**Background**
Operators of solar farms, substations and pipelines want remote sites inspected daily without sending a pilot. They need a drone docking station with its own camera quadcopter: an unattended outdoor box that shelters, charges and launches the aircraft. We make electrical enclosures and will build 10,000 a year.

**Goals**
- The aircraft carries a 200 g payload for 25 minutes and lands with a tenth of its charge left. It is ready again within 90 minutes.
- Its camera is held steady and looks anywhere from straight ahead to straight down.
- Landings up to 25 mm off fore and aft, 50 mm off sideways and 5° off heading still end in a charging position.
- On mains the dock opens or closes within 10 s, also with 8 kg of ice stuck on the roof and in a 12 m/s wind.
- Moving parts turn back before pressing over 150 N on anything caught at the closing edge. An emergency stop halts them.
- The opened roof bears a person leaning on its edge with 300 N.
- For 4 hours after a mains failure, the dock can still take the aircraft in.

**Constraints**
- Closed: at most 650 mm wide, 750 mm deep with the mains connector plugged in, and 700 mm high with weather instruments. Open: at most 1,550 mm wide.
- At most 40 kg with the aircraft, for two people to carry.
- 230 V mains, 1,000 W at most; wired Ethernet; an 11 mm earth rod on site; M10 anchors in concrete.
- IP55, full sun, −20 to 40 °C. The aircraft's battery must be kept fit to charge throughout.
- Emergency stop in a 22.3 mm panel hole to IEC 60947-5-1.
- Factory cost below €2,800, aircraft included.
- Our blanking press takes sheets up to 650 × 400 mm, and we have no welders.

# The design

### What the blades ask of the box
The aircraft weighs 1.41 kg, or 1.61 kg loaded: 15.8 N. Four rotors of 280 mm span 642 mm across the tips. Side walls add 71 mm and the mains connector 60 mm: 773 mm, over the 750 allowed. So the blades fold, and the box is built round the folded aircraft.

### Opening without a wall beside the rotors

| Choice | Options | Outcome |
|---|---|---|
| Opening | Single side-hinged lid | Its far edge stands 674 mm high when open, above the blades at 425 to 435 |
| | Sliding roof | Fixed walls stay higher than the blades, and the 642 mm span cannot pass between them |
| | **Two halves tipping outward on low hinges** | Highest edge 403 mm when open, below the blades |
| Centring | Motorised pushers | Two more drives to pay for and keep free of ice |
| | **Slopes and funnels** | Gravity does it; chosen for cost |
| Energy | Battery exchange | Fast, but 90 minutes does not call for it, and it adds a mechanism |
| | Contacts | Exposed to dew and dirt |
| | **Coils** | Nothing bare; 9 mm between them |
| Climate | Fans alone | Cannot cool below outside air |
| | **Thermoelectric modules** | Cool, and heat when reversed |

### Sliding into the seat
Four cone feet, 108 × 42 mm apart, drop into two funnels 24 mm deep. The rear ramp's crest lies 45 mm behind the foot's centre, the front one 39 mm ahead. Sideways, 37° slopes lead inward. The shallowest ramp is 30° (tan 30° = 0.58), well above the friction expected of plastic on plastic. The front ramp stays low to clear the gimbal.

### Driving an iced cover
Each cover has one bought screw actuator: 500 N, 25 mm/s, 175 mm stroke. Its lever about the hinge is 113 mm shut and 71 mm open, so the weakest point is the open end: 500 N × 0.071 m = 35 N m. There the load is also greatest:
- cover, about 3.5 kg at 0.2 m: 7 N m
- ice, half of the 8 kg, at 0.345 m: 13.5 N m
- wind on the upright roof, 88 Pa × 2 × 0.17 m² × 0.13 m: about 4 N m

That makes about 25 N m. A 300 N lean pulls the rod with (300 × 0.345 + 7) / 0.071 = 1,560 N; its screw locks to 2,500 N.

The two rods lie on either side of a steel bulkhead, each in line with its cover's rear hinge. That hinge locates the cover. The front one floats 4.4 mm, because over 470 mm and 60 K an ASA skin outgrows the aluminium by about 2 mm. Acetal bumpers fold the slowly turning blades as the covers close.

### Lift and a steady camera
A rotor lifts 8.8 N at 6,600 rpm with 0.14 N m; its motor gives 0.145. Four lift 35 N, 2.2 times the loaded weight. The centre of mass lies an estimated 35 mm behind the rotors' middle, so each rear rotor hovers at about 5 N and 0.08 N m, which is its continuous rating.

In loaded hover each rear rotor takes 0.08 N m at 5,000 rpm, or 42 W, and each front one about 19 W. At 65% efficiency that is about 190 W, plus 15 W of electronics. The 115 Wh battery gives 115 × 0.9 / 205 = 0.5 h.

The gimbal turns in pan, roll and tilt on three 0.02 N m motors. The roll motor has to hold the 13 g tilt motor 31 mm off its axis: 0.004 N m. Four gel dampers hang the gimbal from the shell.

The payload screws onto four bosses on the aircraft's back, 76 × 40 mm apart and 7 mm high, right above the columns that carry the boards. The 1.5 mm shell alone would give a 2.2 mm screw two turns of thread; 5 mm in a boss gives it six. About 50 mm of height is left for the payload under the shut roof.

### Pieces and how they are made
At 10,000 a year moulds and press tools pay. Without welders, sheets are riveted and carry pressed-in nuts.

| Pieces | Material | Process and what it asks |
|---|---|---|
| Floor | Galvanised steel DX51D, 2 mm | Laser and bend; its 519 × 549 mm blank is too big for the press |
| Bulkhead | Same, 2 mm | Stamped, bent |
| Deck, side frames | Aluminium 5052-H32, 2 mm | Stamped, bent; keeps mass down |
| Feet | Steel S235, 3 mm | Stamped, powder coated |
| Wall panels; pad, service panel | PC V0; PC-ABS V0 | Moulded; flame-retardant round the electrics |
| Cover skins, liners, grilles | ASA | Moulded with draft; stands sun |
| Hinge brackets, cover arms | Aluminium A380 | Die-cast, bores machined |
| Rod anchors, edge rails, heat sinks | Aluminium 6063-T6 | Sawn extrusion |
| Hinge pins | Stainless steel 304 | Cold-headed |
| Aircraft hull and top shell | PC-ABS | Moulded, 1.5 mm walls |
| Arms, lids, blades | PA6-GF30 | Moulded; each arm is two bonded pieces |
| Flat seals; screw caps | Foam; EPDM | Die-cut |

Actuators, motors, fans, power supply, batteries, switchgear, coils, cameras, radio and weather gauges are bought.

### Water, air and cables
Outside air crosses the body in a duct under the deck, over the hot sink. Cabin air circulates through raised grates in the pad and over the cold sink. Rain and dew collect in a foam tray, run into the duct and leave by two hoses through the floor. Four drain plugs in the floor let out what gets in elsewhere; bare 3 mm holes would let dust and jets in from below.

Cover harnesses run along the hinge axis, so they mostly twist. Rotor leads lie inside the arms, and gimbal wires pass through hollow motor shafts. The stop button opens the relay that feeds both actuators, on mains and on battery.

### Building and reaching things again
Order: floor, power supply, bulkhead with actuators, loaded deck, side frames and panels, feet, backup battery, end panels and switch box, covers, pad, aircraft.

Switchgear sits behind a locked door. The backup battery slides out through a hatch behind the rear panel. The outside fans leave through the left grille's window. Six screws under peel-off caps free the pad.

### Verdicts
- **200 g payload:** not met until the rear motors are stronger, then to be tested. Each rear rotor, which sets the limit, carries 5 N of its 8.8 N, but that takes its motor's whole continuous rating. The mount has little to bear: at full lift the payload loads its four screws with 0.2 × 9.8 × 2.2 = 4.3 N.
- **25 minutes:** to be tested; estimate 30 in still air.
- **90-minute recharge:** to be tested; 7 Ah at 8 A takes 53 minutes plus the final taper.
- **Camera view:** met, from 45° up to 135° down. Steadiness to be tested.
- **Landing errors:** to be tested, above all with heading error, and 25 mm ahead, where the rear feet start on the flat ridge between the funnels.
- **10 s:** met without ice; 7 s at rated speed leaves 3 s for the warning sound. On the backup battery it takes about 16 s.
- **Ice and wind:** not met yet. The actuator has the torque, 25 of 35 N m, but ice and wind add 17.5 N m, and a cover turns back at 10 N m over its usual load. That limit must rise above 17.5 N m, which is safe only with the strips named next; then to be tested.
- **150 N at the closing edge:** not met near the hinge. Turning back at 10 N m means about 30 to 40 N at the seam, but 200 N at 50 mm from the hinge, and the higher limit makes that over 350 N. Pressure-sensitive strips along all closing edges, down to the hinges, must turn the cover back below 150 N; to be tested, also iced. Still to be worked out are their room in the 2 mm seam, and enough give for the way a cover runs on before it turns back.
- **Emergency stop:** met; it cuts the feed of both actuators, whose screws lock themselves, and sits in a 22.3 mm hole.
- **300 N lean:** to be tested; the actuator holds, but the plastic skin and the rod anchors' bolting to the 2 mm bulkhead are unproven. Each rod pulls 28 mm beside the bulkhead and bends it with 1,560 × 0.028 = 44 N m; whether the sheet bears that or needs a stiffener must be worked out first.
- **4 hours without mains:** not met at −20 °C, otherwise to be tested; 144 Wh × 0.8 / 18 W (5 V, 3 A, with losses) = 6.4 h. At −20 °C a lead-acid battery gives only about half its capacity, some 4 h with nothing to spare for the covers, so a larger one or a way to keep it warm has to be found.
- **Size:** met: 571 × 643 × 609 mm closed, of 650 × 750 × 700; 1,372 mm wide open, of 1,550.
- **40 kg:** met by the mass budget, 35.4 kg.
- **1,000 W:** met; 26 A at 28 V is 728 W, some 830 W from the mains.
- **Ethernet, earth rod, M10 anchors:** met, by a sealed RJ45 socket, an 11 mm rod clamp and a 12 mm wide slot in each foot.
- **IP55:** not met. The floor's drain plugs are rated for it, but the wall panels lap over the frame without gaskets, the grilles and the gaps round the hinge brackets open into the space behind them, the cover harnesses leave through bare holes, and at its four corners the floor leaves slots 6 mm wide beside the side frames. Still to be worked out are gaskets for the panels, also round the grilles and brackets and in the floor's corners, and grommets in which the harnesses can twist; the test must include the rods' slots, which only rubber fingers close.
- **−20 to 40 °C, full sun, battery fit to charge:** to be tested, cooling first. Before that, the heat that sun and charging bring into the cabin must be set against what the two thermoelectric modules can pump.
- **Press limit, no welding:** met; the longest stamped blank, a side frame's, is about 590 × 260 mm of 650 × 400, the floor is laser-cut, and rivets and screws join the sheets.
- **€2,800:** not costed; all parts and the assembly must be priced before release. Gravity centring, charging in place and stamped sheet serve it.

Two more weak spots remain. The tail-heavy aircraft leaves the rear motors no continuous margin, and one that overheats brings it down: they must be a stronger type, no taller, with weight and flight time worked out again. The shut roof clears the rear rotors' screws by only about 3 mm. That stays open: the roof's sag under 8 kg of ice and the tolerances must be added up, and the roof raised if they use up the gap; the height limit leaves 91 mm.

To the buyer: the model that follows doesn't have the strips with their new limit, the stronger motors, the gaskets and grommets, or a backup battery fit for −20 °C yet. It can't be released until they are in and tested.

design.py (build123d, millimetres) builds the pieces and their assembly, and ends with product, the parts list, where each made piece names the folder of its shop programs. Its other words: bodies: what moves as one, the first standing still; joins: how the copies of a body hold; joints: a tree, each at 0 in the pose drawn; loops: pins that close a linkage; order: each copy with the way it comes from, and how far; show: about six seconds of the product at work; beside: lies by the product; slings: cloth or cord fast to two bodies; bends: pressed aside as the other moves; yearly: how many are made in a year; spec: the ratings, loads, sizes and flows of such a product; drives: what moves each axis; tools: tool points with their payload; harnesses: wires and cables with their ends, holds and runs, cut to length. Part 1 of 5:

FILE: design.py
"""Drone dock with two tip-out covers, and the camera quadcopter that lives in it."""

import math
from bisect import bisect
from functools import cache
from itertools import accumulate

from build123d import *


# ---- Body
BODY_X, BODY_Y = 258, 278  # half sizes over the panels
BODY_CORNER = (246, 269)  # the corner bevel ends at this x on the front and at this y on the side
BODY_Z = 55  # underside, the height of the feet
WALL = 3  # panels and pad
DRAFT, GATE_D = 1, 6
FRAME_X, FRAME_Y = 243, 264  # outside of the inner frame
SHEET = 2  # frame sheets
FLOOR_Z = BODY_Z + SHEET
SKIRT_X, SKIRT_Y, SKIRT_Z = 277, 251, 90
GROOVE_TOP = 113  # the cover's lower edge tips into the groove under this height
RIM_GAP, SQUEEZE = 2.8, 0.3  # the gap under the pad's rim, and the squeeze of every foam seal
SEAL_FREE = 1 / (1 - SQUEEZE)
FRONT_RIM = [(-FRAME_X, 294), (-222, 301), (222, 301), (FRAME_X, 294)]  # the pad's lower edge, x and z
SIDE_RIM = [(-BODY_Y, 294), (-124, 294), (-49, 251), (49, 251), (124, 294), (BODY_Y, 294)]  # y and z
FRONT_WELLS = [(-227.5, 122), (-227.5, 254), (206, 96), (206, 168)]  # screws from outside, under the service panel and the rating plate
FRONT_BOSS, FRONT_FLANGE = (206, 258), {"right": 46, "left": 24}  # one screw from inside, over the boards
REAR_WELLS = [(x, z) for x in (-230, 230) for z in (76, 175, 258)]
GROOVE_SCREWS = [(y, 96) for y in (-180, -100, 100, 180)]
SIDE_BOSSES, SIDE_PROPS = [(s * 137, 272) for s in (-1, 1)], [(s * 137, 160) for s in (-1, 1)]  # screwed from inside, over the boards; standing on the frame
GRILLE_W, GRILLE_H, GRILLE_Z = 248, 76, 156
ROD_SLOT_W, ROD_SLOT_Z = 38, (185, 266)
BEZEL_SCREWS = [(-16, 271), (16, 271)]
FOOT_IN, FOOT_SIZE, FOOT_T = 141, 130, 3  # the foot's inner corner lies at x = y = FOOT_IN
FOOT_BOLTS = [(-17, 82), (82, -17)]  # from that corner
FOOT_ANCHOR = 82

# ---- Service face
PANEL_AT, PANEL_W, PANEL_H = (-102, 185), 260, 214  # x and z of its middle
PANEL_SCREWS = [(x, z) for x in (-224, 20) for z in (101, 275)]
DOOR_AT, DOOR_W, DOOR_H = (-102, 194), 224, 126
DOOR_PIVOT = (-209, -273)  # x and y
DOOR_KNUCKLE = 10
LEDGE_Y = -267  # the door's gasket lies here
BOX_Y = -198  # back of the switch box
LOCKS = [(-3, 243), (-3, 145)]
GRIP_AT, GRIP_W, GRIP_H = (-39, 193), 28, 62
MAINS_AT, LAN_AT = (-192, 106), (-17, 106)
SOCKET_HOLE, SOCKET_PITCH = 22, 24
STOP_AT, STOP_HOLE = (134, 253), 22.3  # IEC 60947-5-1 panel hole
PLATE_AT, PLATE_W, PLATE_H, PLATE_T = (128, 131), 180, 108, 0.5

# ---- Pad
PAD_Z, PAD_EDGE_Z, PAD_CREST_X = 313, 306, 105  # the deck falls from PAD_CREST_X to the sides
TROUGH = [(48, 262), (123, 307)]  # y and z of its floor's edge and of its brim
SEAT_Z, FUNNEL_Z, FUNNEL_FLAT = 283, 259, 3.5  # the ridge over the coil; the two funnels' floor, and its reach round a foot
FUNNEL_SLOPES = [(48, 55), (35, 30)]  # degrees behind and ahead of the rear and of the front feet
RAMP_Z = (305, 279.5)  # tops of the rear ramp, and of the front one under the gimbal's sweep
FUNNEL_DRAIN = 5
WING_FOOT, WING_CREST = (47, 283), (160, 368)  # the guide slope, 37 degrees
WING_X, WING_Y = 225, 250
GABLE_Z, GABLE_HALF, GABLE_Y = 357, 60, 288
CAP_Z = 302  # floor of the corner caps
PAD_CORNER_SCREW, PAD_TROUGH_SCREW = (229, 262, 290), (230, 0, 247)  # x, y and the frame's top there
GRATES_X, GRATES_Z = (-183, 110), (RAMP_Z[0], 270)  # supply and return air, raised out of the water that runs off the pad
COIL_X, COIL_PITCH = -67, (30, 72)

# ---- Covers, drawn open and on the right
HINGE_X, HINGE_Z = 269, 120
HINGE_Y = 235
LEFT_ROD_Y = 179  # the left cover's rear hinge and push rod
SEAM_Z = HINGE_X + HINGE_Z
COVER_EDGE_X, ROOF_X, COVER_Y = 247, 614, 291.5
COVER_SIDE = 16  # from the hinge axis to the outside of the skin
SKIN_EDGE = [(COVER_EDGE_X, 163), (419, 166), (504, 220), (508.5, 387.6)]  # x and z of the end walls' free edge
SKIN, LINER = 3.5, 2.7  # walls
LINER_FLOOR = 4  # from the hinge axis to the liner's face
CHEEK_X, LINER_STEP_X, LINER_SHELF_X, LINER_ROOF_X = 450, 465, 502, 592
LINER_Y = {"right": 256, "left": 267}
LIP_Z = 403
CABIN_SEAL_DROP, CABIN_SEAL_W, CABIN_SEAL_END = 4, 12, 222  # under the pad's rim; its ends lie at this x when shut
LINER_GATE, GATE_DRILL = (595, 0, 198), (8, 2.4)  # the sprue is drilled away down to here; the drill and its point
ROOF_SCREWS = [(y, z) for y in (-205, -112, 0, 112, 205) for z in (312, 364)]
ROOF_BOSS_X = 598
ARM_SCREWS = (32, 165, 250)  # along the arm from the hinge
ARM_DEPTH = COVER_SIDE - SKIN
SKIN_SINK = 9  # countersink for ISO 10642 M4
RAIL_X, RAIL_LENGTH = 14, 300
RAIL_LINER_SCREWS, RAIL_SKIN_SCREWS = (-135, -22, 135), (-100, 100)
LENS_X, LENS_L, LENS_W = 494, 62, 10
BUMPER_SCREWS = [(483, 346), (509, 375)]
EYE_Y = 183  # where the harness enters a cover
HARNESS_PORT = (160, 110)  # y and z of its way out of the body, in the groove
COVER_TIES = {"hinge": (46, 205, 0), "lamps": (211, 150, 45), "middle": (251, 0, 90)}  # from the hinge, toward the front, and heading
GAUGE_AT, RAIN_AT = (0, 255), (-130, 255)  # y and z on the left roof
PIN_D, BUSH_D, KNUCKLE_D, KNUCKLE_W, FORK_W = 12, 14, 22, 24, 26.4
IDLE_KNUCKLE_W = 20  # the front hinge floats in its fork, as the skin grows more with heat than the frame
BRACKET_BOLTS = [(-17, 27), (17, 27), (0, 48)]  # y and z from the hinge

# ---- Push rods
CRANK = (120, 43)  # the rod's pin from the hinge, along and off the arm
ROD_PIVOT = (-84, 276)  # x and z of the right rod's rear pin
ROD_SHUT, ROD_STROKE, ROD_D, ROD_PIN = 310, 175, 16, 8  # the stroke ends, and its switches trip, with the cover shut and open
ROD_FORCE, ROD_SPEED = 500, 25
ROD_MOTOR_OFF, ROD_GEARBOX = 38, (14, 44)  # the gearbox lies this far from the rear pin
CLEVIS_GAP, CLEVIS_LEG = 16.8, 5
ANCHOR_BOLTS, ANCHOR_H, ANCHOR_T = (-34, -63), 40, 10  # behind the rear pin

# ---- Frame
INNER_X = FRAME_X - SHEET
FLANGE, HOLE_LINE = 22, 13  # width of a flange and the line of its holes, from the outside of the bend
DECK_Z, DECK_Y = 197, (-178, 101)
DECK_TOP = DECK_Z + SHEET
BULKHEAD_Y, BULKHEAD_TOP = 207, 300
RIVET_HOLE = 4.1
CLINCH = {3: (4.2, 6.3, 1.5), 4: (5.4, 7.9, 2), 5: (6.4, 8.7, 2)}  # self-clinching nuts: shank, body and its height
EARTH_STUDS = [(-44, -240), (-222, -250), (-160, -192), (-82, -240)]  # for the earth terminal, the rod's lead (under the floor), the supply and the arrester
FRAME_TIE, BULKHEAD_TIE = (190, 140), (-120, 165)
GROMMET_HOLE, DECK_GROMMET, BULKHEAD_GROMMET = 12, (-200, -60), (-175, 225)

# ---- Cooler
DUCT_Y, DUCT_Z, DUCT_WALL = 85, 115.5, 2  # half width and floor, inside
HOT_SINK, COLD_SINK = (148, 160, 72), (120, 74, 47)  # length, width and height
SINK_BASE, PEDESTAL = 8, 10
TEC, TEC_T, TEC_X = 40, 4, (-26, 26)
TRAY_CROWN, TRAY_SUMP, TRAY_RIM, TRAY_WALL = DECK_Z + TEC_T + PEDESTAL, 205, 219, 5  # the drip tray falls from the cold sink to a spout at each end
TRAY_SPOUTS, SPOUT_D = [(-185, 0), (145, 0)], 18
DUCT_END, DUCT_SILL, DUCT_SEAL_T = INNER_X - 5, 125, 8
DRAINS, HOSE_BORE, HOSE_D, HOSE_Z = [(-160, 0), (160, 0)], 10, 13, (42, 112)  # from the duct out through the floor
CUT_OUT, SINK_PROBE, CABIN_SENSOR = (20, 7.3, 3.6), (12, 5, 3), (20, 12, 6)
COLD_SINK_SCREWS = (-52, 0, 52)
HOOD_X, HOOD_Y, HOOD_TOP = (-211, 167), 46, 252
COLLARS, COLLAR_WALL = [(48, 60, GRATES_Z[0]), (67, 72, TROUGH[0][1])], 1.6  # the hood reaches up to the pad round each grate
FANS = {60: (25, 50, 4.3, 57, 31), 25: (10, 20, 2.8, 22.6, 14)}  # depth, screw pitch, screw hole, bore, hub
FAN_Z, FAN_WINDOW, FAN_PLATE = 159, (124, 62), (150, 65)
HOT_FANS, FAN_PLATE_SCREWS = ([(s * y, FAN_Z) for s in (-1, 1)] for y in (31, 69))  # y and z

# ---- Electrics
SUPPLY, SUPPLY_AT, SUPPLY_PITCH = (225, 124, 41), (-5, -128), (150, 50)
BATTERY, BATTERY_AT, STRAP_T = (151, 98, 95), (118, 158.7), 1.5  # 12 V 12 Ah
MAT_T = 6  # lifts the battery over a foot's bolt, as it slides out through the bulkhead
BATTERY_TOP = FLOOR_Z + MAT_T + BATTERY[2]
HATCH_W, HATCH_TOP = 158, 205
STRAP_Y, STRAP_SCREW_Y = -36, -6  # from the battery's middle: in front of both its tabs, and behind a foot's flange
BAR_SCREWS = [(BATTERY_AT[0] + s * 88, 110) for s in (-1, 1)]  # x and z
BOARD_T, STANDOFF_H, BOARD_Y, BOARD_W, BOARD_MARGIN = 1.6, 8, -122, 100, 5
DOCK_BOARDS = {"power": (-158, 140), "charger": (-40, 80), "control": (73, 130), "driver": (186, 80)}  # x of the middle, and length
RAIL_DEPTH, POLE_W, MODULE_H = 7.5, 18, 80  # DIN rail EN 60715 TH35
SWITCHGEAR = {"breaker": (-143, 2), "arrester": (-107, 2), "isolator": (-72, 1), "earth": (-44, 1)}  # x of the middle, and poles
FUSE_HOLDER, FUSE_AT = (28, 18, 14), (-20, 90, DECK_TOP)
FLOOD_AT, RADIO_AT = (150, -205), (140, 68)
EARTH_ROD_AT, EARTH_ROD_D, EARTH_ROD_TOP, EARTH_CLAMP_Z = (-362, -400), 11, 223, 51

# ---- Aircraft
SPLIT_Z = 358  # between hull and top shell
SHELL = 1.5
NOSE_X, TAIL_X, HALF_W, BACK_Z, BELLY_Z = 81, -128, 43, 384, 287
BAY_X, CHIN_Z = 9, 354  # the gimbal's bay
TURRET_X, TURRET_D, TURRET_Z = 25, 58, 396
ROTOR_Y = 181
ARMS = {"front": dict(x=152, heading=55, length=135, root_z=366, pod_z=408, fin=0.5),
        "rear": dict(x=-139, heading=110, length=120, root_z=368, pod_z=418, fin=0.42)}
EAR_X, EAR_Y, EAR_T = -22, 14.8, 3  # the arm's two screws, inside the shoulder
BULB_AT, BULB_R = (13.5, 0, -3), 13
ARM_LAMP, ARM_LAMP_AT = (4, 12, 4), (15, 0, -17.8)  # under the pod
MOTOR_D, MOTOR_H, MOUNT_T = 31, 14, 1.4
POD_SCREWS = [(-6, 6), (6, -6)]
BLADE_PIVOT, BLADE_TIP, BLADE_FOLD = 10, 140, 58
BLADE_ROOT_R, BLADE_LUG, HUB_BOSS = 5.5, 95, 8
BLADE_ROOT_T, SLEEVE_D, SLEEVE_H, HUB_T = 3, 4, 3.4, 1.2
# radius from the pivot, chord, its middle across the blade, rise from edge to edge, thickness, camber
BLADE_ROWS = [(3, 7, 0, 0, 2.4, 0), (10, 9, 0, 1, 2.5, 0.2), (20, 18, -1, 5.4, 2.4, 0.9), (34, 25, -2, 7.4, 2.2, 1.5), (55, 25, -2, 6.2, 2, 1.5),
              (80, 21, -1.5, 4.4, 1.8, 1.3), (105, 16, -1.5, 2.7, 1.5, 1), (120, 12, -2.5, 1.8, 1.3, 0.7), (BLADE_TIP - BLADE_PIVOT, 5, -5, 0.7, 1, 0.3)]
TRAILING_EDGE = 0.9  # the thinnest that fills
GIMBAL = (62, 0, 315)  # the three axes meet here
GIMBAL_MOTOR_D, GIMBAL_MOTOR_H, GIMBAL_PCD, GIMBAL_BORE = 20, 9, 13, 5
PAN_Z, ROLL_X, TILT_Y = 353, 17, 35  # the pan rotor's face, the roll and tilt stators' faces
CAMERA_D, CAMERA_W, CAMERA_H = 40, 52, 44
DAMPERS = [(x, y) for x in (41, 67) for y in (-20, 20)]
DAMPER_LIP, DAMPER_WASHER = 3.5, (2.4, 7, 0.5)
AIR_BOARD_X, AIR_BOARD_PITCH = -50, (76, 40)
PAYLOAD_BOSS_D, PAYLOAD_BOSS_H = 5.4, 7  # on the back, above the boards' screws
FLIGHT_BOARD_Z, MOTOR_BOARD_Z = 375, 358.4  # their backs; both face down
RECEIVER, RECEIVER_AT = (72, 52), (1.5, 0, 323)  # the charger's board stands behind the hull's front wall
PACK_L, PACK_W, PACK_H, PACK_X, PACK_Z = 108, 60, 44, -18, 295  # flight battery; its front face and underside
YOKE_T, YOKE_W = 2, 20
AIR_FEET_X, AIR_FEET_Y = (-112, -4), 21  # cones that slide down the funnels of the pad
AIR_FEET = [(x, s * AIR_FEET_Y) for x in AIR_FEET_X for s in (-1, 1)]
AIR_FOOT_D, AIR_FOOT_Z, AIR_FOOT_TAPER, AIR_FOOT_R = 8, FUNNEL_Z, 8, 2


# ---------------------------------------------------------------- Shapes that many pieces share
X, Y, Z = Vector(1, 0, 0), Vector(0, 1, 0), Vector(0, 0, 1)
UP = (Align.CENTER, Align.CENTER, Align.MIN)
DOWN = (Align.CENTER, Align.CENTER, Align.MAX)
CUT = Mode.SUBTRACT
PLANES = {"x": (Plane.YZ, 1), "y": (Plane.XZ, -1), "z": (Plane.XY, 1)}


def slope(degrees):
    return math.tan(math.radians(degrees))


def spot(point, way, along=None):
    """A place whose z points the given way."""
    return Plane(origin=point, x_dir=along, z_dir=way).location


def oblong(w, h, at=(0, 0)):
    return [(at[0] + a * w / 2, at[1] + b * h / 2) for a, b in ((-1, -1), (1, -1), (1, 1), (-1, 1))]


def both_sides(points):
    """Half an outline, completed by its mirror image."""
    return [*points, *((-u, v) for u, v in reversed(points) if u)]


def inset(points, by):
    """The polygon with every edge moved inward."""
    corners = [Vector(*p) for p in points]
    turn = math.copysign(1, sum(a.cross(b).Z for a, b in zip(corners, corners[1:] + corners[:1])))
    moved = []
    for a, b, c in zip(corners[-1:] + corners, corners, corners[1:] + corners[:1]):
        m, n = Z.cross(b - a).normalized() * turn, Z.cross(c - b).normalized() * turn
        moved.append(tuple(b + (m + n) * (by / (1 + m.dot(n))))[:2])
    return moved


def outline(points, r=0):
    face = Face(Wire.make_polygon([(*p, 0) for p in points]))
    return face.fillet_2d(r, face.vertices()) if r else face


def prism(axis, points, a, b, r=0, draft=0):
    """A polygon (x y, x z or y z) drawn out along the third axis from a to b; with draft it narrows toward b."""
    plane, way = PLANES[axis]
    first, last, lean = plane.offset(way * a), plane.offset(way * b), abs(b - a) * slope(draft)
    if draft and not r:
        near, far = [first.from_local_coords(p) for p in points], [last.from_local_coords(p) for p in inset(points, lean)]
        sides = [(near[k - 1], near[k], far[k], far[k - 1]) for k in range(len(points))]
        return Solid(Shell([Face(Wire.make_polygon(corners)) for corners in (near, far, *sides)]))
    straight = Solid.extrude(first * outline(points, r), last.origin - first.origin)
    return straight.draft(straight.faces().sort_by(Axis(first.origin, plane.z_dir))[1:-1], Plane(first.origin, z_dir=last.origin - first.origin), draft) if draft else straight


def peg(point, way, d, length, draft=0):
    """A round boss or hole from a point; with draft it narrows along its way."""
    plane = Plane(origin=point, z_dir=way)
    return Solid.make_cone(d / 2, d / 2 - length * slope(draft), length, plane) if draft else Solid.make_cylinder(d / 2, length, plane)


def facet(a, b, c, outward):
    normal = (Vector(b) - Vector(a)).cross(Vector(c) - Vector(a))
    return a, tuple(normal if normal.dot(Vector(outward)) > 0 else -normal)


def mirrored(facets, *axes):
    for k in axes:
        flip = lambda v: tuple(-c if i == k else c for i, c in enumerate(v))
        facets = facets + [(flip(p), flip(n)) for p, n in facets if abs(tuple(n)[k]) > 1e-9]
    return facets


def faceted(facets, r, wall=0, stock=None):
    """The body behind facets (a point, the outward normal), all edges rounded to r. With wall: the room inside it."""
    kernel = stock or Solid.make_box(2000, 2000, 2000, Plane((-1000, -1000, -1000)))
    for point, normal in facets:
        kernel = kernel.split(Plane(origin=point, z_dir=normal).offset(-max(r, wall)), Keep.BOTTOM)
    return kernel.offset_3d(None, r - wall, kind=Kind.ARC) if r > wall else kernel


def section(x, half, z0, z1, mid, n=2.6):
    """A full oval across X at x, widest at the height mid, from which both halves lean in with draft."""
    edges = []
    for high in (z1 - mid, z0 - mid):
        lean = slope(2) * abs(high)
        turns = [k * math.pi / 100 for k in range(101)]
        rise = [abs(math.sin(t)) ** (2 / n) if 0 < k < 100 else 0 for k, t in enumerate(turns)]
        fine = [Vector(x, (half - lean * r) * math.copysign(abs(math.cos(t)) ** (2 / n), math.cos(t)), mid + high * r) for t, r in zip(turns, rise)]
        run = [0, *accumulate((b - a).length for a, b in zip(fine, fine[1:]))]
        spots = [(bisect(run, s := run[-1] * k / 10) - 1, s) for k in range(1, 10)]
        points = [fine[0], *(fine[i] + (fine[i + 1] - fine[i]) * ((s - run[i]) / (run[i + 1] - run[i])) for i, s in spots), fine[-1]]
        ways = [Vector(0, -lean, way * high).normalized() * (run[-1] / 10) for way in (1, -1)]
        edges.append(Edge.make_spline(points, ways, parameters=list(range(11)), scale=False))
    return Wire(edges)


def strip(axis, line, t, a, b):
    """Sheet of thickness t bent along its middle line, inner radius t, drawn out along the axis from a to b."""
    plane, way = PLANES[axis]
    points = [Vector(*p) for p in line]
    normals = [Z.cross(q - p).normalized() for p, q in zip(points, points[1:])]
    shifts = [(m + n) * (t / 2 / (1 + m.dot(n))) for m, n in zip(normals[:1] + normals, normals + normals[-1:])]
    with BuildSketch() as profile:
        Polygon(*[p + s for p, s in zip(points, shifts)], *[p - s for p, s in zip(points, shifts)][::-1], align=None)
        for p, s, m, n in zip(points[1:], shifts[1:], normals, normals[1:]):
            inward = s * math.copysign(1, m.cross(n).Z)
            fillet(profile.vertices().sort_by_distance(p + inward)[0], t)
            fillet(profile.vertices().sort_by_distance(p - inward)[0], 2 * t)
    return Solid.extrude(plane.offset(way * a) * profile.face(), plane.z_dir * (way * (b - a)))


# ---------------------------------------------------------------- Covers
# Both are built as the right one; the left one is then turned about z, so its front lies at +y here.
TURN = {"right": Location(), "left": Rot(0, 0, 180)}
FRONT = {"right": -1, "left": 1}
IDLE_Y = {"right": -HINGE_Y, "left": HINGE_Y}
DRIVE_Y = {"right": HINGE_Y, "left": -LEFT_ROD_Y}
ARM_FRAME = Pos(HINGE_X, 0, HINGE_Z) * Rot(0, -DRAFT, 0)  # x runs along the skin's drafted side
SEAM_GAP, SEAM_DRAFT = 2, 0.6
SEAM_FRAME = Pos(SKIN_EDGE[-1][0], 0, SEAM_Z - SEAM_GAP / 2) * Rot(0, SEAM_DRAFT, 0)  # the liner's meeting face
CORNER_BEVEL = 26


def on_arm(x, y, z):
    return (ARM_FRAME * Pos(x, y, z)).position


def lens_place(s):
    """The middle of a status lens, on the long bevel at the front (-1) or back (1)."""
    lean = (LENS_X - COVER_EDGE_X) * slope(DRAFT)
    point = (LENS_X, s * (COVER_Y - CORNER_BEVEL / 2 - lean), HINGE_Z - COVER_SIDE + CORNER_BEVEL / 2 + lean)
    return spot(point, (2 * slope(DRAFT), s, -1), (1, -s * slope(DRAFT), slope(DRAFT)))


@cache
def cover_body(wall):
    edge, crown = 7, 12000
    bevel = Plane(lens_place(1))
    facets = mirrored([
        (tuple(on_arm(0, 0, -COVER_SIDE)), (slope(DRAFT), 0, -1)),  # side
        ((COVER_EDGE_X, COVER_Y, 0), (slope(DRAFT), 1, 0)),  # end wall
        (tuple(bevel.origin), tuple(bevel.z_dir)),
        ((546, 0, 109), (19, 0, -62)),  # eaves
        facet((541, 286.4, 134), (594, 285.4, 163), (546, 260, 109), Y),  # corner
        ((595, 285.4, 0), (1, 0.9, 0)),  # roof's edge
        ((200, 0, 0), (-1, 0, 0)), ((0, 0, 470), (0, 0, 1))], 1)
    roof = Pos(ROOF_X, 0, SEAM_Z) * Rot(0, 0.8, 0) * Pos(-crown, 0, -400) * Rot(0, 0, 180) * Solid.make_cylinder(crown - edge, 600)
    return faceted(facets, edge, wall, roof)


def beyond_skin():
    """All that lies past the skin's free edges."""
    with BuildSketch(Plane.XZ) as side:
        Polygon((150, 0), (COVER_EDGE_X, 0), *SKIN_EDGE, (700, SEAM_Z + 0.5), (700, 520), (150, 520), align=None)
        for corner, r in zip(SKIN_EDGE, (4, 14, 14)):
            fillet(side.vertices().sort_by_distance((*corner, 0))[0], r)
    return Solid.extrude(side.sketch.face().moved(Pos(0, -400, 0)), Y * 800)


def skin_screws(hand):
    """Where screws pass the skin into arms and rail."""
    along = [(x, y) for y in (IDLE_Y[hand], DRIVE_Y[hand]) for x in ARM_SCREWS] + [(RAIL_X, y) for y in RAIL_SKIN_SCREWS]
    return [ARM_FRAME * spot((x, y, -COVER_SIDE), -Z) for x, y in along]


def lens_window(s, reach=1):
    return lens_place(s) * prism("z", oblong(LENS_L, LENS_W), -SKIN, reach, LENS_W / 2 - 0.5)


def roof_fittings():
    """Wind gauge and rain gauge: middle, flange diameter and screw places."""
    return [((y, z), 56, [(y - 21, z), (y + 21, z)]) for y, z in (GAUGE_AT, RAIN_AT)]


GAUGE_SEAT_X = ROOF_X - 1


def cover_skin(hand, drilled=True):
    with BuildPart() as skin:
        add(cover_body(0))
        if hand == "left":
            add([peg((GAUGE_SEAT_X, *at), -X, d, 3, -20) for at, d, _ in roof_fittings()])  # level seats
        add([cover_body(SKIN), beyond_skin()], mode=CUT)
        add([peg((ROOF_BOSS_X, y, z), X, 6.8, 20, -DRAFT) & cover_body(SKIN / 2) for y, z in ROOF_SCREWS])
        add([peg((ROOF_BOSS_X, y, z), X, 2.8, 11, 0.6) for y, z in ROOF_SCREWS], mode=CUT)
        add([lens_window(s) for s in (-1, 1)], mode=CUT)
        if drilled:
            with Locations(*skin_screws(hand)):
                CounterSinkHole(4.5 / 2, SKIN_SINK / 2, SKIN + 0.5, 90)
        if hand == "left":
            for at, d, screws in roof_fittings():
                add(peg((GAUGE_SEAT_X - SKIN, *at), -X, d - 3, 3, -20), mode=CUT)
                add([peg((ROOF_X, *at), -X, 14, 6), *[peg((ROOF_X, *p), -X, 4.5, 6) for p in screws]], mode=CUT)
    return skin.part


def make_right_skin():
    return cover_skin("right")


def make_left_skin():
    return cover_skin("left")


def cabin(hand, grow):
    """The hollow of a liner, in its three depths; grow moves it into the wall."""
    start, y, top = COVER_EDGE_X - 60, LINER_Y[hand], 480
    floor = on_arm(start - HINGE_X, 0, LINER_FLOOR).Z
    wide = COVER_Y + 60 * slope(DRAFT) - SKIN - LINER - 0.3
    steps = [([(wide - 14, floor), (wide, floor + 14), (wide, top)], start, LINER_STEP_X),
             ([(208, 156), (232, 182), (y, 182), (y, top)], LINER_STEP_X - 5, LINER_SHELF_X),
             ([(135, 190), (165, 204), (y, 204), (y, top)], LINER_STEP_X - 5, LINER_ROOF_X)]
    if hand == "left":  # the right liner's lip tucks in here
        steps.append(([(y, 370), (y, top)], LINER_STEP_X - 5, LINER_ROOF_X + 10))
    return [prism("x", inset(both_sides(half), -grow), a, b + grow, draft=DRAFT) for half, a, b in steps]


GABLE_RISE = GABLE_HALF / (GABLE_Z - PAD_EDGE_Z + 1)  # the liner's slanted edge closes on the pad's gable
CHEEK_TOP = (CHEEK_X, SEAM_Z - 1 - (SKIN_EDGE[-1][0] - CHEEK_X) * GABLE_RISE)


def beyond_liner():
    """All that lies past the liner's free edges on the side of the hinge."""
    x = SKIN_EDGE[-1][0]
    return prism("y", [(150, 0), (COVER_EDGE_X, 0), *SKIN_EDGE[:2], (CHEEK_X, 185.7), CHEEK_TOP, (x, SEAM_Z - 1), (x, 520), (150, 520)], -400, 400)


def bumper_place(hand, s):
    """On the liner's drafted end wall: x and z as for the cover, y into the wall at s = 1."""
    return Pos(LINER_STEP_X - 5, s * LINER_Y[hand], 0) * Rot(0, 0, -s * DRAFT) * Pos(5 - LINER_STEP_X, 0, 0)


SHELF_PLUGS, SHELF_HOLE = [Pos(LINER_STEP_X - 5, 0, 204) * Rot(0, -DRAFT, 0) * Pos(100, s * 172, 0) for s in (-1, 1)], 5  # they close the vents of the double wall


def liner_notches(hand):
    """The liner's lower edge stands back from the body, and further at the hinges and the harness."""
    notches = [(0, 562, HINGE_X - 4), (IDLE_Y[hand], 56, HINGE_X + 15), (DRIVE_Y[hand], 56, HINGE_X + 15), (FRONT[hand] * (EYE_Y + 11), 46, HINGE_X + 28)]
    return [prism("x", oblong(w, 60, (at, HINGE_Z + 10)), COVER_EDGE_X - 1, end, draft=2) for at, w, end in notches]


def liner_ports(hand, reach=6):
    """Openings in the liner's floor: for the crank and the rail's screws."""
    low, high = LINER_FLOOR - reach, LINER_FLOOR
    shapes = [prism("z", oblong(44, 39, (CRANK[0], DRIVE_Y[hand])), low, high, 3), *[peg((RAIL_X, y, low), Z, 4.5, reach) for y in RAIL_LINER_SCREWS]]
    return [ARM_FRAME * s for s in shapes]


CABIN_CAMERA_AT = (75, 250)  # y and z in the right liner's roof


def cover_liner(hand, drilled=True):
    x, y = SKIN_EDGE[-1][0], LINER_Y[hand]
    cheek = lambda at: COVER_Y - SKIN - 0.3 - (at - COVER_EDGE_X) * slope(DRAFT)
    step = LINER_STEP_X + LINER
    with BuildPart() as liner:
        add(cabin(hand, LINER))
        add([prism("z", [(step, s * cheek(step)), (x + 4, s * cheek(x + 4)), (x + 4, s * (cheek(step) - 2.3)), (step, s * (cheek(step) - 2.8))], 180, 420) for s in (-1, 1)])
        add(prism("y", [(step, 179), (x + 5, 179), (x + 5, 215), (step, 186)], -300, -277), mode=CUT)
        add(prism("y", [(step, 179), (x + 5, 179), (x + 5, 215), (step, 186)], 277, 300), mode=CUT)
        rim = [CHEEK_TOP, (x, SEAM_Z), (620, SEAM_Z), (620, SEAM_Z - 3.4), (x + 1, SEAM_Z - 4.5), (CHEEK_X + 3.6, CHEEK_TOP[1])]
        add(prism("y", rim, -300, 300) & cover_body(SKIN + 0.5))  # closes the double wall along gable and seam
        split(bisect_by=Plane(SEAM_FRAME), keep=Keep.BOTTOM)
        if hand == "right":  # gutter lip
            add(cabin(hand, LINER)[2] & prism("y", [(x, 380), (620, 380), (620, LIP_Z - 1.2), (x, LIP_Z)], -300, 300))
            brim = prism("z", [(x, -y - 5), (LINER_ROOF_X + 7, -y - 3.4), (LINER_ROOF_X + 7, y + 3.4), (x, y + 5)], 390, 410)
            add(brim & prism("y", [(x, LIP_Z - 3.4), (620, LIP_Z - 2.2), (620, LIP_Z - 1.2), (x, LIP_Z)], -300, 300))
        add([peg((ROOF_BOSS_X, *at), -X, 12, 5, -5) for at in ROOF_SCREWS])
        end = liner.part.bounding_box().max.X
        add(peg((end, *LINER_GATE[1:]), -X, GATE_D, end - LINER_ROOF_X - 1, -DRAFT))  # stub of the sprue
        add([*cabin(hand, 0), beyond_liner()], mode=CUT)
        add([peg((LINER_ROOF_X, *at), X, 8.4, ROOF_BOSS_X - LINER_ROOF_X - LINER, 5) for at in ROOF_SCREWS], mode=CUT)
        add([peg((LINER_ROOF_X, *at), X, 4, 8) for at in ROOF_SCREWS], mode=CUT)
        add(liner_notches(hand) + liner_ports(hand), mode=CUT)
        if hand == "right":
            add(peg((LINER_ROOF_X, *CABIN_CAMERA_AT), X, 16, LINER), mode=CUT)
        if drilled:
            add([bumper_place(hand, s) * peg((u, -s, v), Y * s, 3.4, 5) for s in (-1, 1) for u, v in BUMPER_SCREWS], mode=CUT)
            add([place * peg((0, 0, 1), -Z, SHELF_HOLE, LINER + 2) for place in SHELF_PLUGS], mode=CUT)
            d, tip = GATE_DRILL
            add([Solid.make_cone(0, d / 2, tip, Plane(LINER_GATE, z_dir=X)), peg(X * tip + LINER_GATE, X, d, 20)], mode=CUT)
    return liner.part


def make_right_liner():
    return cover_liner("right")


def make_left_liner():
    return cover_liner("left")


BUMPER_T = 3


def blade_bumper(top):
    """Slippery edge that folds the slowly turning blades in as the cover closes."""
    with BuildPart() as bumper:
        add(prism("y", [(472, 338), (489, 338), (519, 373), (519, top), (508, top), (472, 347)], -BUMPER_T / 2, BUMPER_T / 2, 1.5))
        add([peg((u, -BUMPER_T, v), Y, 3.4, 2 * BUMPER_T) for u, v in BUMPER_SCREWS], mode=CUT)
    return bumper.part


@cache
def make_right_bumper():
    return blade_bumper(LIP_Z - 1)


@cache
def make_left_bumper():
    return blade_bumper(SEAM_Z - 2)


@cache
def make_status_lens():
    with BuildPart() as lens:
        add(prism("z", oblong(LENS_L + 8, LENS_W + 8), -SKIN - 1.5, -SKIN, 3))  # bonding flange
        add(prism("z", oblong(LENS_L - 0.3, LENS_W - 0.3), -SKIN, 0.3, LENS_W / 2 - 0.6, 2))
        add(prism("z", oblong(LENS_L - 4, LENS_W - 3.6), -SKIN - 1.5, -1.4, 2.5, 2), mode=CUT)
    return lens.part


def make_seam_seal():
    """It thickens toward the roof, as the gap between the two drafted liners does."""
    x, y = LINER_ROOF_X - SKIN_EDGE[-1][0], LINER_Y["left"]
    with BuildPart() as seal:
        half = [(2, y), (x + 9.3, y - 1.5)], [(x + 14.5, y + 2), (x + 11, y + 5), (2, y + 6)]
        add(prism("z", [*half[0], *[(u, -v) for u, v in half[0][::-1] + half[1][::-1]], *half[1]], 0, 8, draft=DRAFT))
        add(prism("y", [(0, 0), (120, 0), (120, SEAL_FREE * (SEAM_GAP + 240 * slope(SEAM_DRAFT))), (0, SEAL_FREE * SEAM_GAP)], -300, 300), mode=Mode.INTERSECT)
    return seal.part


SHUT = Pos(HINGE_X, 0, HINGE_Z) * Rot(0, -90, 0) * Pos(-HINGE_X, 0, -HINGE_Z)


def cabin_seal_band(below=0):
    """On the shut cover, the strip just under the pad's rim; below extends it downward."""
    edge = [(-340, SIDE_RIM[0][1]), *SIDE_RIM[1:-1], (340, SIDE_RIM[0][1])]
    top, low = CABIN_SEAL_DROP, CABIN_SEAL_DROP + CABIN_SEAL_W + below
    return SHUT.inverse() * prism("x", [(y, z - top) for y, z in edge] + [(y, z - low) for y, z in reversed(edge)], CABIN_SEAL_END - below, 300)


@cache
def make_cabin_seal():
    """Closes the slot between a shut cover and the body above the grille, so that the cooler's outside air passes only below."""
    (x, y), side, corner = BODY_CORNER, 1.7, 0.6  # its squeeze on the side wall, and where it wipes round the corners
    plan = [(200, BODY_Y + 1), (x - corner, BODY_Y - corner), (BODY_X - side, y)]
    with BuildPart() as seal:
        add(cabin_seal_band())
        add(cabin("right", 0)[0], mode=Mode.INTERSECT)
        add(SHUT.inverse() * prism("z", plan + [(u, -v) for u, v in reversed(plan)], 200, 320), mode=CUT)
    return seal.part


# ---------------------------------------------------------------- Pad
DECK_FALL = math.degrees(math.atan2(PAD_Z - PAD_EDGE_Z, BODY_X - PAD_CREST_X))
QUARTERS = [(1, -1), (1, 1), (-1, 1), (-1, -1)]
PAD_SCREWS = [(a * PAD_CORNER_SCREW[0], b * PAD_CORNER_SCREW[1], PAD_CORNER_SCREW[2]) for a, b in QUARTERS] + \
             [(a * PAD_TROUGH_SCREW[0], *PAD_TROUGH_SCREW[1:]) for a in (1, -1)]
CORNER_CAP = [(0, -7), (-7, 0), (-31, 0), (-31, -15), (-15, -15), (-15, -31), (0, -31)]
CORNER_CAPS = [Pos(a * 251, b * 270, CAP_Z) * Rot(0, 0, 90 * k - 90) for k, (a, b) in enumerate(QUARTERS)]
TROUGH_CAP, CAP_T = oblong(22, 24), 2
TROUGH_CAPS = [Pos(a * 234, 0, TROUGH[0][1] - CAP_T) for a in (1, -1)]
COIL_SCREWS = oblong(*COIL_PITCH, (COIL_X, 0))
COIL_Z = SEAT_Z - WALL - 8
PAD_GATE, GATE_HOLE = (66, 0, TROUGH[0][1]), 9  # the sprue is drilled out and the hole plugged


def seat_facets(base):
    """A ridge between two ramps, and a bank at each side, make a funnel for each pair of the aircraft's feet."""
    (rear_ramp, ridge_back), (ridge_front, front_ramp) = [[((x + s * FUNNEL_FLAT, 0, FUNNEL_Z), (-s * slope(angle), 0, 1)) for s, angle in zip((-1, 1), angles)]
                                                          for x, angles in zip(AIR_FEET_X, FUNNEL_SLOPES)]
    under = lambda z, half: mirrored([base, ((0, 0, z), (0, 0, 1)), ((0, half, z), (0, 1, slope(3)))], 1)
    upright = lambda x, z, s: ((x, 0, z), (s, 0, slope(3)))
    crest = AIR_FEET_X[1] + FUNNEL_FLAT + (RAMP_Z[1] - FUNNEL_Z) / slope(FUNNEL_SLOPES[1][1])
    foot = (AIR_FEET_Y + FUNNEL_FLAT, FUNNEL_Z)
    bank = [*under(SEAT_Z + 2, 70), facet((0, *foot), (1, *foot), (0, WING_FOOT[0] - 1, SEAT_Z), Z), upright(-150, SEAT_Z, -1), upright(crest - 3, SEAT_Z, 1),
            facet((0, WING_FOOT[0] - 1, SEAT_Z), (1, WING_FOOT[0] - 1, SEAT_Z), (0, WING_FOOT[0] + 4, SEAT_Z + 2), Z)]
    return bank, [[*under(SEAT_Z, 66), ridge_back, ridge_front], [*under(RAMP_Z[0], 96), rear_ramp, upright(GRATES_X[0] - 29, RAMP_Z[0], -1)],
                  [*under(RAMP_Z[1], 76), front_ramp, upright(crest + 4, RAMP_Z[1], 1)], [*under(GRATES_Z[1], 33), *[upright(GRATES_X[1] + s * 29, GRATES_Z[1], s) for s in (-1, 1)]]]


@cache
def pad_body(wall):
    """All that lies under the pad's face; with wall, under its back."""
    base = ((0, 0, 200 - 2 * wall), (0, 0, -1))
    (floor_y, floor_z), (brim_y, brim_z) = TROUGH
    deck = mirrored([
        base, ((0, 0, PAD_Z), (0, 0, 1)), ((PAD_CREST_X, 0, PAD_Z), (slope(DECK_FALL), 0, 1)),
        ((BODY_X, 0, 280), (1, 0, slope(DRAFT))), ((0, BODY_Y, 296), (0, 1, slope(2))),
        facet((BODY_X, BODY_CORNER[1], 294), (BODY_CORNER[0], BODY_Y, 294), (BODY_X - 1, BODY_CORNER[1], 314), X),
        facet((218, BODY_Y, 308), (BODY_X, 228, PAD_EDGE_Z), (252, 274, 303.5), Z)], 0, 1)
    wing = mirrored([
        base, facet((0, *WING_FOOT), (1, *WING_FOOT), (0, *WING_CREST), Z), ((0, 46, floor_z), (0, -1, slope(5))),
        ((0, 0, WING_CREST[1]), (0, 0, 1)), ((0, 182, WING_CREST[1]), (0, 11, 64)), ((0, WING_Y, PAD_Z), (0, 1, slope(6))),
        facet((90, WING_Y, PAD_Z), (214, 130, PAD_Z), (148, 178, 366), X),  # flank
        facet((50, 246, 357), (85, 249, 325), (112, 184, 367), Z),  # flank's shoulder
        facet((140, 150, 368), (140, 180, 367), (212, 120, 337), Z),  # the crest falls to the ends
        ((WING_X, 0, floor_z), (1, 0, slope(3)))], 0)
    horn = [base, ((0, 42, floor_z), (0, -1, slope(4))), ((WING_X + 4, 0, floor_z), (1, 0, slope(3))), ((0, 108, floor_z), (0, 1, slope(4))),
            facet((140, 52, 300), (222, 52, 290), (222, 100, 315), Z), ((108, 47, SEAT_Z), (-1, 0, 1.2))]
    bank, seat = seat_facets(base)
    gable = lambda apex, a, b: mirrored([((0, 0, 290 - 2 * wall), (0, 0, -1)), ((0, 0, apex), (1, 0, GABLE_RISE)), ((0, b, 300), (0, 1, slope(2))), ((0, a, 300), (0, -1, slope(2)))], 0)
    with BuildPart() as body:
        add(faceted(deck, 2, wall))
        add(prism("x", inset(both_sides([(floor_y, floor_z), (2 * brim_y - floor_y, 2 * brim_z - floor_z)]), -wall), -300, 300), mode=CUT)
        add([prism("z", oblong(30, 70, (x, 0)), FUNNEL_Z - wall, SEAT_Z) for x in AIR_FEET_X], mode=CUT)
        cheek = faceted(horn, 10, wall)
        half = [faceted(wing, 8, wall), cheek, cheek.mirror(Plane.YZ), faceted(bank, WALL, wall),
                faceted(gable(GABLE_Z + 1, 268, GABLE_Y), 2, wall), faceted(gable(GABLE_Z - 8, 230, 281), 2, wall)]
        add([*[faceted(facets, WALL, wall) for facets in seat], *half, *[h.mirror(Plane.XZ) for h in half]])
        for a, b in QUARTERS:  # shallow scoops leave room for the arms
            rise = Vector(0, WING_CREST[0] - WING_FOOT[0], WING_CREST[1] - WING_FOOT[1]).normalized()
            middle = Vector(128, *WING_FOOT) + rise * 88 + X.cross(rise) * 36
            way = rise + X * 0.45
            with BuildSketch(Plane((a * middle.X, b * middle.Y, middle.Z), (a * way.X, b * way.Y, way.Z), Vector(a * way.X, b * way.Y, way.Z).cross(Z))) as scoop:
                Ellipse(105 + wall, 40 + wall)
                split(bisect_by=Plane.XZ, keep=Keep.BOTTOM)
            revolve(axis=Axis(scoop.workplanes[0].origin, scoop.workplanes[0].x_dir), mode=CUT)
    return body.part


def under_rim():
    """All that lies under the pad's lower edge."""
    front = [(-FRAME_X, 150), *FRONT_RIM, (FRAME_X, 150)]
    side = [(-340, 150), (-340, SIDE_RIM[0][1]), *SIDE_RIM[1:-1], (340, SIDE_RIM[0][1]), (340, 150)]
    return [prism("y", front, s * 270, s * 340) for s in (-1, 1)] + [prism("x", side, s * FRAME_X, s * 320) for s in (-1, 1)]


def pad_wells(grow):
    """Seats of the screw caps and the wells under them; grow gives their outsides."""
    seats = [place * prism("z", inset(CORNER_CAP, -0.3 - grow), -grow, 12, draft=-2) for place in CORNER_CAPS] + \
            [place * prism("z", inset(TROUGH_CAP, -0.3 - grow), -grow, 6, 4 + grow, -2) for place in TROUGH_CAPS]
    return seats + [peg((x, y, z + WALL - grow), Z, 9.4 + 2 * grow, 11 + grow, -2) for x, y, z in PAD_SCREWS]


@cache
def pad_face(wall):
    with BuildPart() as body:
        add(pad_body(wall))
        add(pad_wells(wall), mode=CUT)
    return body.part


def make_pad(drilled=True):
    with BuildPart() as pad:
        add(pad_face(0))
        add(pad_face(WALL), mode=CUT)
        add(under_rim(), mode=CUT)
        add([peg((x, y, COIL_Z), Z, 6.8, 9, -DRAFT) for x, y in COIL_SCREWS])
        add([peg((x, 0, FUNNEL_Z - WALL), -Z, FUNNEL_DRAIN + 3.4, FUNNEL_Z - WALL - HOOD_TOP + DUCT_WALL, DRAFT) for x in AIR_FEET_X])  # spouts into the hood
        add([peg((x, 0, FUNNEL_Z), -Z, FUNNEL_DRAIN, 12, -DRAFT) for x in AIR_FEET_X], mode=CUT)
        if drilled:
            add(peg(PAD_GATE, -Z, GATE_HOLE, WALL), mode=CUT)
        add([peg((x, y, COIL_Z), Z, 2.8, 8.8, 0.6) for x, y in COIL_SCREWS] + [peg(at, Z, 4.5, WALL) for at in PAD_SCREWS], mode=CUT)
        with BuildSketch(*[Plane((x, 0, z)) for x, z in zip(GRATES_X, GRATES_Z)]):  # air grates
            with GridLocations(8, 30, 6, 2):
                Rectangle(4.5, 25)
        extrude(amount=-WALL, mode=CUT)
    return pad.part


MARKER = [(8, 251), (112, 251), (128, 236), (137, 236), (137, 132), (117, 138)]  # from the deck's crest
FILM = 0.3


@cache
def make_marker():
    """White film by which the aircraft's cameras find the pad."""
    with BuildPart() as marker:
        add(prism("z", MARKER, -FILM / 2, FILM / 2, 1))
    return marker.part


@cache
def make_corner_cap():
    with BuildPart() as cap:
        add(prism("z", CORNER_CAP, 0, CAP_T, 2))
    return cap.part


@cache
def make_trough_cap():
    with BuildPart() as cap:
        add(prism("z", TROUGH_CAP, 0, CAP_T, 4))
    return cap.part


def rim_seal(rim):
    with BuildPart() as seal:
        add(prism("z", [*[(u, v + RIM_GAP * (SEAL_FREE - 1)) for u, v in rim], *under_seal(rim)[::-1]], 0, WALL))
    return seal.part


@cache
def make_end_seal():
    return rim_seal(FRONT_RIM)


@cache
def make_side_seal():
    return rim_seal([(max(-266, min(266, y)), z) for y, z in SIDE_RIM])


# ---------------------------------------------------------------- Panels
def under_seal(rim):
    return [(u, v - RIM_GAP) for u, v in rim]


def side_bulges(wall):
    """The side wall above the groove, and the skirt below it."""
    back = ((FRAME_X - 20 - 2 * wall, 0, 0), (-1, 0, 0))
    x, y = BODY_CORNER
    upper = [back, ((BODY_X, 0, 0), (1, 0, 0)), ((x, BODY_Y, 0), (BODY_Y - y, BODY_X - x, 0)), ((0, 0, 360), (0, 0, 1)),
             ((x, 0, GROOVE_TOP), (slope(3), 0, -1)), ((x, 265, GROOVE_TOP), (slope(5), 1, -1))]
    skirt = [back, ((SKIRT_X, 0, 0), (1, 0, 0)), ((x, BODY_Y, 0), (BODY_Y - SKIRT_Y, SKIRT_X - x, 0)),
             ((x, 0, SKIRT_Z + 1), (slope(3), 0, 1)), ((x, 0, BODY_Z), (slope(1.5), 0, -1))]
    return [faceted(mirrored(facets, 1), 2, wall) for facets in (upper, skirt)]


GRILLE = both_sides([(GRILLE_W / 2, GRILLE_Z - GRILLE_H / 2), (GRILLE_W / 2, GRILLE_Z + GRILLE_H / 2 - 11), (GRILLE_W / 2 - 10, GRILLE_Z + GRILLE_H / 2)])
SIDE_OUTLINE = [(-BODY_Y, BODY_Z), *under_seal(SIDE_RIM), (BODY_Y, BODY_Z)]
BRACKET = oblong(60, 70, (0, 24))  # y and z from the hinge


def bracket_windows(hand):
    return [Pos(0, y, HINGE_Z) * prism("x", inset(BRACKET, -0.5), FRAME_X - 1, 262, 3, -2) for y in (IDLE_Y[hand], DRIVE_Y[hand])]


def side_panel(hand):
    with BuildPart() as panel:
        add(prism("x", oblong(600, 400, (0, 200)), FRAME_X, FRAME_X + WALL))
        add(side_bulges(0))
        add(side_bulges(WALL), mode=CUT)
        add([peg((FRAME_X, *p), X, 7.8, BODY_X - FRAME_X - WALL, -0.6) for p in SIDE_BOSSES + SIDE_PROPS])
        add(prism("x", SIDE_OUTLINE, FRAME_X, 300), mode=Mode.INTERSECT)
        add([peg((FRAME_X, *p), X, 3.4, 12.5, 0.6) for p in SIDE_BOSSES + SIDE_PROPS] + [peg((FRAME_X, *p), X, 4.5, WALL) for p in GROOVE_SCREWS], mode=CUT)
        add(prism("x", GRILLE, BODY_X - WALL - 0.01, 270, 5), mode=CUT)
        add(bracket_windows(hand), mode=CUT)
        add(prism("x", oblong(ROD_SLOT_W, ROD_SLOT_Z[1] - ROD_SLOT_Z[0], (DRIVE_Y[hand], sum(ROD_SLOT_Z) / 2)), 250, 262, 4), mode=CUT)
        add([peg((250, DRIVE_Y[hand] + y, z), X, 3.4, 12) for y, z in BEZEL_SCREWS], mode=CUT)
        add(prism("x", oblong(14, 5.6, (FRONT[hand] * HARNESS_PORT[0], HARNESS_PORT[1])), FRAME_X - 1, FRAME_X + WALL + 1, 2.5), mode=CUT)
    return panel.part


def make_right_panel():
    return side_panel("right")


def make_left_panel():
    return side_panel("left")


@cache
def make_grille():
    """Fine slats that keep leaves and insects out of the cooler's air. Pulled by its tab, it bows and its two barbs let go."""
    face, pitch = BODY_X - WALL, 3.4
    with BuildPart() as grille:
        add(prism("x", inset(GRILLE, 0.3), face, face + 2.5, 4.7))
        for s in (-1, 1):  # barbs behind the panel, and pegs that stand on the frame
            barb = [(0, -5), (0, 0.7), (-0.5, 0.7), (-2, -0.5), (-2, -5)]
            add(prism("z", [(face + u, s * (GRILLE_W / 2 + v)) for u, v in barb], GRILLE_Z - 14, GRILLE_Z + 6))
            add([peg((face, s * (GRILLE_W / 2 - 3.5), GRILLE_Z + z), -X, 3, face - FRAME_X, DRAFT) for z in (-28, 20)])
        with BuildSketch(Plane.YZ.offset(face - 2)):
            with Locations((0, GRILLE_Z - 3)), GridLocations(59, pitch, 4, 18):
                Rectangle(57, 2)
            with Locations((0, GRILLE_Z + 24)):
                Rectangle(32, 20, mode=CUT)
        extrude(amount=5, mode=CUT)
        add(prism("x", oblong(24, 3.5, (0, GRILLE_Z + 28)), face + 2.5, face + 6.5, 1.5, 2))  # finger tab
    return grille.part


CURTAIN_T, CURTAIN_ROD_Z, SLIT = 1, 196.5, 0.6

@cache
def make_rod_curtain():
    """Rubber fingers close the slot, and give way to the rod and the crank."""
    low, high = ROD_SLOT_Z
    with BuildPart() as curtain:
        with BuildSketch():
            add(outline(both_sides([(ROD_SLOT_W / 2 + 5, low - 4), (ROD_SLOT_W / 2 + 5, high + 1.5)]), 2))
            with Locations((0, CURTAIN_ROD_Z)):
                Circle(ROD_D / 2 + 0.8, mode=CUT)
                Rectangle(SLIT, 64, align=(Align.CENTER, Align.MIN), mode=CUT)
            with Locations((0, CURTAIN_ROD_Z + 40)), GridLocations(0, 8, 1, 7):
                Rectangle(ROD_SLOT_W - 1, SLIT, mode=CUT)
        extrude(amount=CURTAIN_T)
    return curtain.part


BEZEL_T = 1.5


@cache
def make_rod_bezel():
    top, half = ROD_SLOT_Z[1], ROD_SLOT_W / 2
    with BuildPart() as bezel:
        add(prism("z", both_sides([(9, top + 3), (half, top - 4), (half, ROD_SLOT_Z[0]), (half + 5, ROD_SLOT_Z[0]), (half + 5, top + 11)]), 0, BEZEL_T, 2))
        with Locations(*BEZEL_SCREWS):
            Hole(3.4 / 2)
    return bezel.part


END_OUTLINE = [(-FRAME_X + 0.2, BODY_Z), *[(max(0.2 - FRAME_X, min(FRAME_X - 0.2, x)), z) for x, z in under_seal(FRONT_RIM)], (FRAME_X - 0.2, BODY_Z)]
INSIDE_Y = WALL - BODY_Y
PANEL_OPENING, PANEL_GASKET_T = oblong(PANEL_W - 26, PANEL_H - 16, PANEL_AT), 1.5


def panel_rebate():
    return prism("y", inset(PANEL_OPENING, -3.3), -BODY_Y, INSIDE_Y + PANEL_GASKET_T / SEAL_FREE, 7.3)


def make_panel_gasket():
    with BuildPart() as gasket:
        add(prism("z", inset(PANEL_OPENING, -3.2), 0, PANEL_GASKET_T, 7.2))
        add(prism("z", PANEL_OPENING, 0, PANEL_GASKET_T, 4), mode=CUT)
    return gasket.part


WELL_D, WELL_FLOOR = 8.2, 2.5


def end_wells(front, wall=0):
    """The room for the heads of a panel's screws; with wall, the outside of these wells."""
    return [peg((x, -FRAME_Y - WELL_FLOOR + wall, z), -Y, WELL_D + 1.6 * wall, BODY_Y - FRAME_Y - WELL_FLOOR + wall, -DRAFT) for x, z in (FRONT_WELLS if front else REAR_WELLS)]


def end_panel(front):
    """Both are built at the front."""
    ribs = [oblong(1.8, 216, (x, 180)) for x in ((45, 185) if front else (-150, -50, 50, 150))] + \
           [oblong(140 if front else 420, 1.8, (115 if front else 0, z)) for z in (110, 200)]
    with BuildPart() as panel:
        add(prism("y", END_OUTLINE, -BODY_Y, INSIDE_Y))
        add([prism("y", rib, INSIDE_Y, INSIDE_Y + 8, draft=DRAFT) for rib in ribs] + end_wells(front, WELL_FLOOR))
        if front:
            add(prism("y", oblong(PANEL_W + 6, PANEL_H + 6, PANEL_AT), INSIDE_Y, INSIDE_Y + 2.5, 10))
            add(prism("y", oblong(PANEL_W + 1, PANEL_H + 1, PANEL_AT), -BODY_Y, INSIDE_Y, 8), mode=CUT)
            add([prism("y", PANEL_OPENING, -BODY_Y, -260, 4), panel_rebate()], mode=CUT)
            add([peg((x, INSIDE_Y + 2.5, z), Y, 6.2, 8.5, DRAFT) for x, z in PANEL_SCREWS])
            add([peg((x, INSIDE_Y, z), Y, 2.3, 9, 0.6) for x, z in PANEL_SCREWS], mode=CUT)
            add(peg((STOP_AT[0], -BODY_Y, STOP_AT[1]), Y, STOP_HOLE, WALL), mode=CUT)
            add(peg((FRONT_BOSS[0], -FRAME_Y, FRONT_BOSS[1]), -Y, 7.8, BODY_Y - FRAME_Y - WALL, -DRAFT))
            add(peg((FRONT_BOSS[0], -FRAME_Y, FRONT_BOSS[1]), -Y, 2.8, 8.4, 0.6), mode=CUT)
        add(end_wells(front) + [peg((x, -FRAME_Y, z), -Y, 4.5, WELL_FLOOR) for x, z in (FRONT_WELLS if front else REAR_WELLS)], mode=CUT)
    return panel.part


def make_front_panel():
    return end_panel(True)


def make_rear_panel():
    return end_panel(False)


def switch_box(grow):
    """The door's recess and the box behind it; grow moves it into the wall."""
    return [prism("y", oblong(DOOR_W + 1.6 + 2 * grow, DOOR_H + 1.6 + 2 * grow, DOOR_AT), -BODY_Y, LEDGE_Y + grow, 1.8 + grow, DRAFT),
            prism("y", oblong(DOOR_W - 20 + 2 * grow, DOOR_H - 10 + 2 * grow, (DOOR_AT[0] + 5, DOOR_AT[1])), LEDGE_Y, BOX_Y + grow, 5 + grow, DRAFT)]


CAM_Y = LEDGE_Y + 5  # the cams bear on the edges of two slots in the box
DIN_SCREWS = [(DOOR_AT[0] + u, DOOR_AT[1]) for u in (-70, 80)]
BOX_PORTS = [(x, DOOR_AT[1] + v) for x in (-135, -60) for v in (-49, 49)]  # wires leave the box here
BOX_WALL = 2.5
SOCKET_SCREWS = [p for at in (MAINS_AT, LAN_AT) for p in oblong(SOCKET_PITCH, SOCKET_PITCH, at)]
DOOR_RIBS, DOOR_RIB_T = (DOOR_AT[1] - 38, DOOR_AT[1] + 38), 1.8
CORD_D, CORD_ON_DOOR, CORD_ON_BOX = 2, (-125, LEDGE_Y, DOOR_RIBS[0]), (-10, BOX_Y, 144)  # the door's stay


def box_side_cuts(s, reach=0):
    """Slot for a cam and hole for a door pin, at the top (1) or bottom (-1)."""
    z = DOOR_AT[1] + s * DOOR_H / 2
    slot = [(LOCKS[0][0] + u, CAM_Y + v) for u, v in ((-19, -2), (-4, 0), (5, 0), (5, 5), (-19, 5))]  # its ramp draws the door in
    return [prism("z", slot, z - s * 8, z + s * reach, 1),
            peg((*DOOR_PIVOT, z), Z * s, 3.2, 4 + reach)]


def make_service_panel():
    with BuildPart() as panel:
        add(prism("y", oblong(PANEL_W, PANEL_H, PANEL_AT), -BODY_Y, INSIDE_Y, 7.5))
        add(switch_box(BOX_WALL))
        add(switch_box(0), mode=CUT)
        add([peg((x, INSIDE_Y, z), Y, 6.2, 8, DRAFT) for x, z in SOCKET_SCREWS])
        add([peg((x, -BODY_Y, z), Y, 2.3, 9.2, 0.6) for x, z in SOCKET_SCREWS], mode=CUT)
        add([*box_side_cuts(1), *box_side_cuts(-1), peg(CORD_ON_BOX, Y, CORD_D + 0.3, BOX_WALL)], mode=CUT)
        with BuildSketch(Plane.XZ.offset(BODY_Y)):
            with Locations(MAINS_AT, LAN_AT):
                Circle(SOCKET_HOLE / 2)
            with Locations(*PANEL_SCREWS):
                Circle(3.2 / 2)
        extrude(amount=-WALL, mode=CUT)
        add([peg((x, -BODY_Y, z), Y, 7, 1.5) for x, z in PANEL_SCREWS], mode=CUT)
        with BuildSketch(Plane.XZ.offset(-BOX_Y)):
            with Locations(*DIN_SCREWS):
                Circle(4.5 / 2)
            with Locations(*BOX_PORTS):
                SlotOverall(60, 13)
        extrude(amount=-BOX_WALL, mode=CUT)
    return panel.part


def door_grip(grow):
    return prism("y", oblong(GRIP_W + 2 * grow, GRIP_H + 2 * grow, GRIP_AT), -BODY_Y, -BODY_Y + 8 + grow, 3 + grow, 12)


def door_ridge(wall):
    return prism("y", oblong(15 - 1.6 * wall, GRIP_H + 4 - 1.6 * wall, (GRIP_AT[0] + 22, GRIP_AT[1])), -BODY_Y + wall, -BODY_Y - 5 + wall, 3, 28)


GASKET = oblong(DOOR_W - 15, DOOR_H - 5, (DOOR_AT[0] + 5, DOOR_AT[1]))  # its middle line
GASKET_T = 3
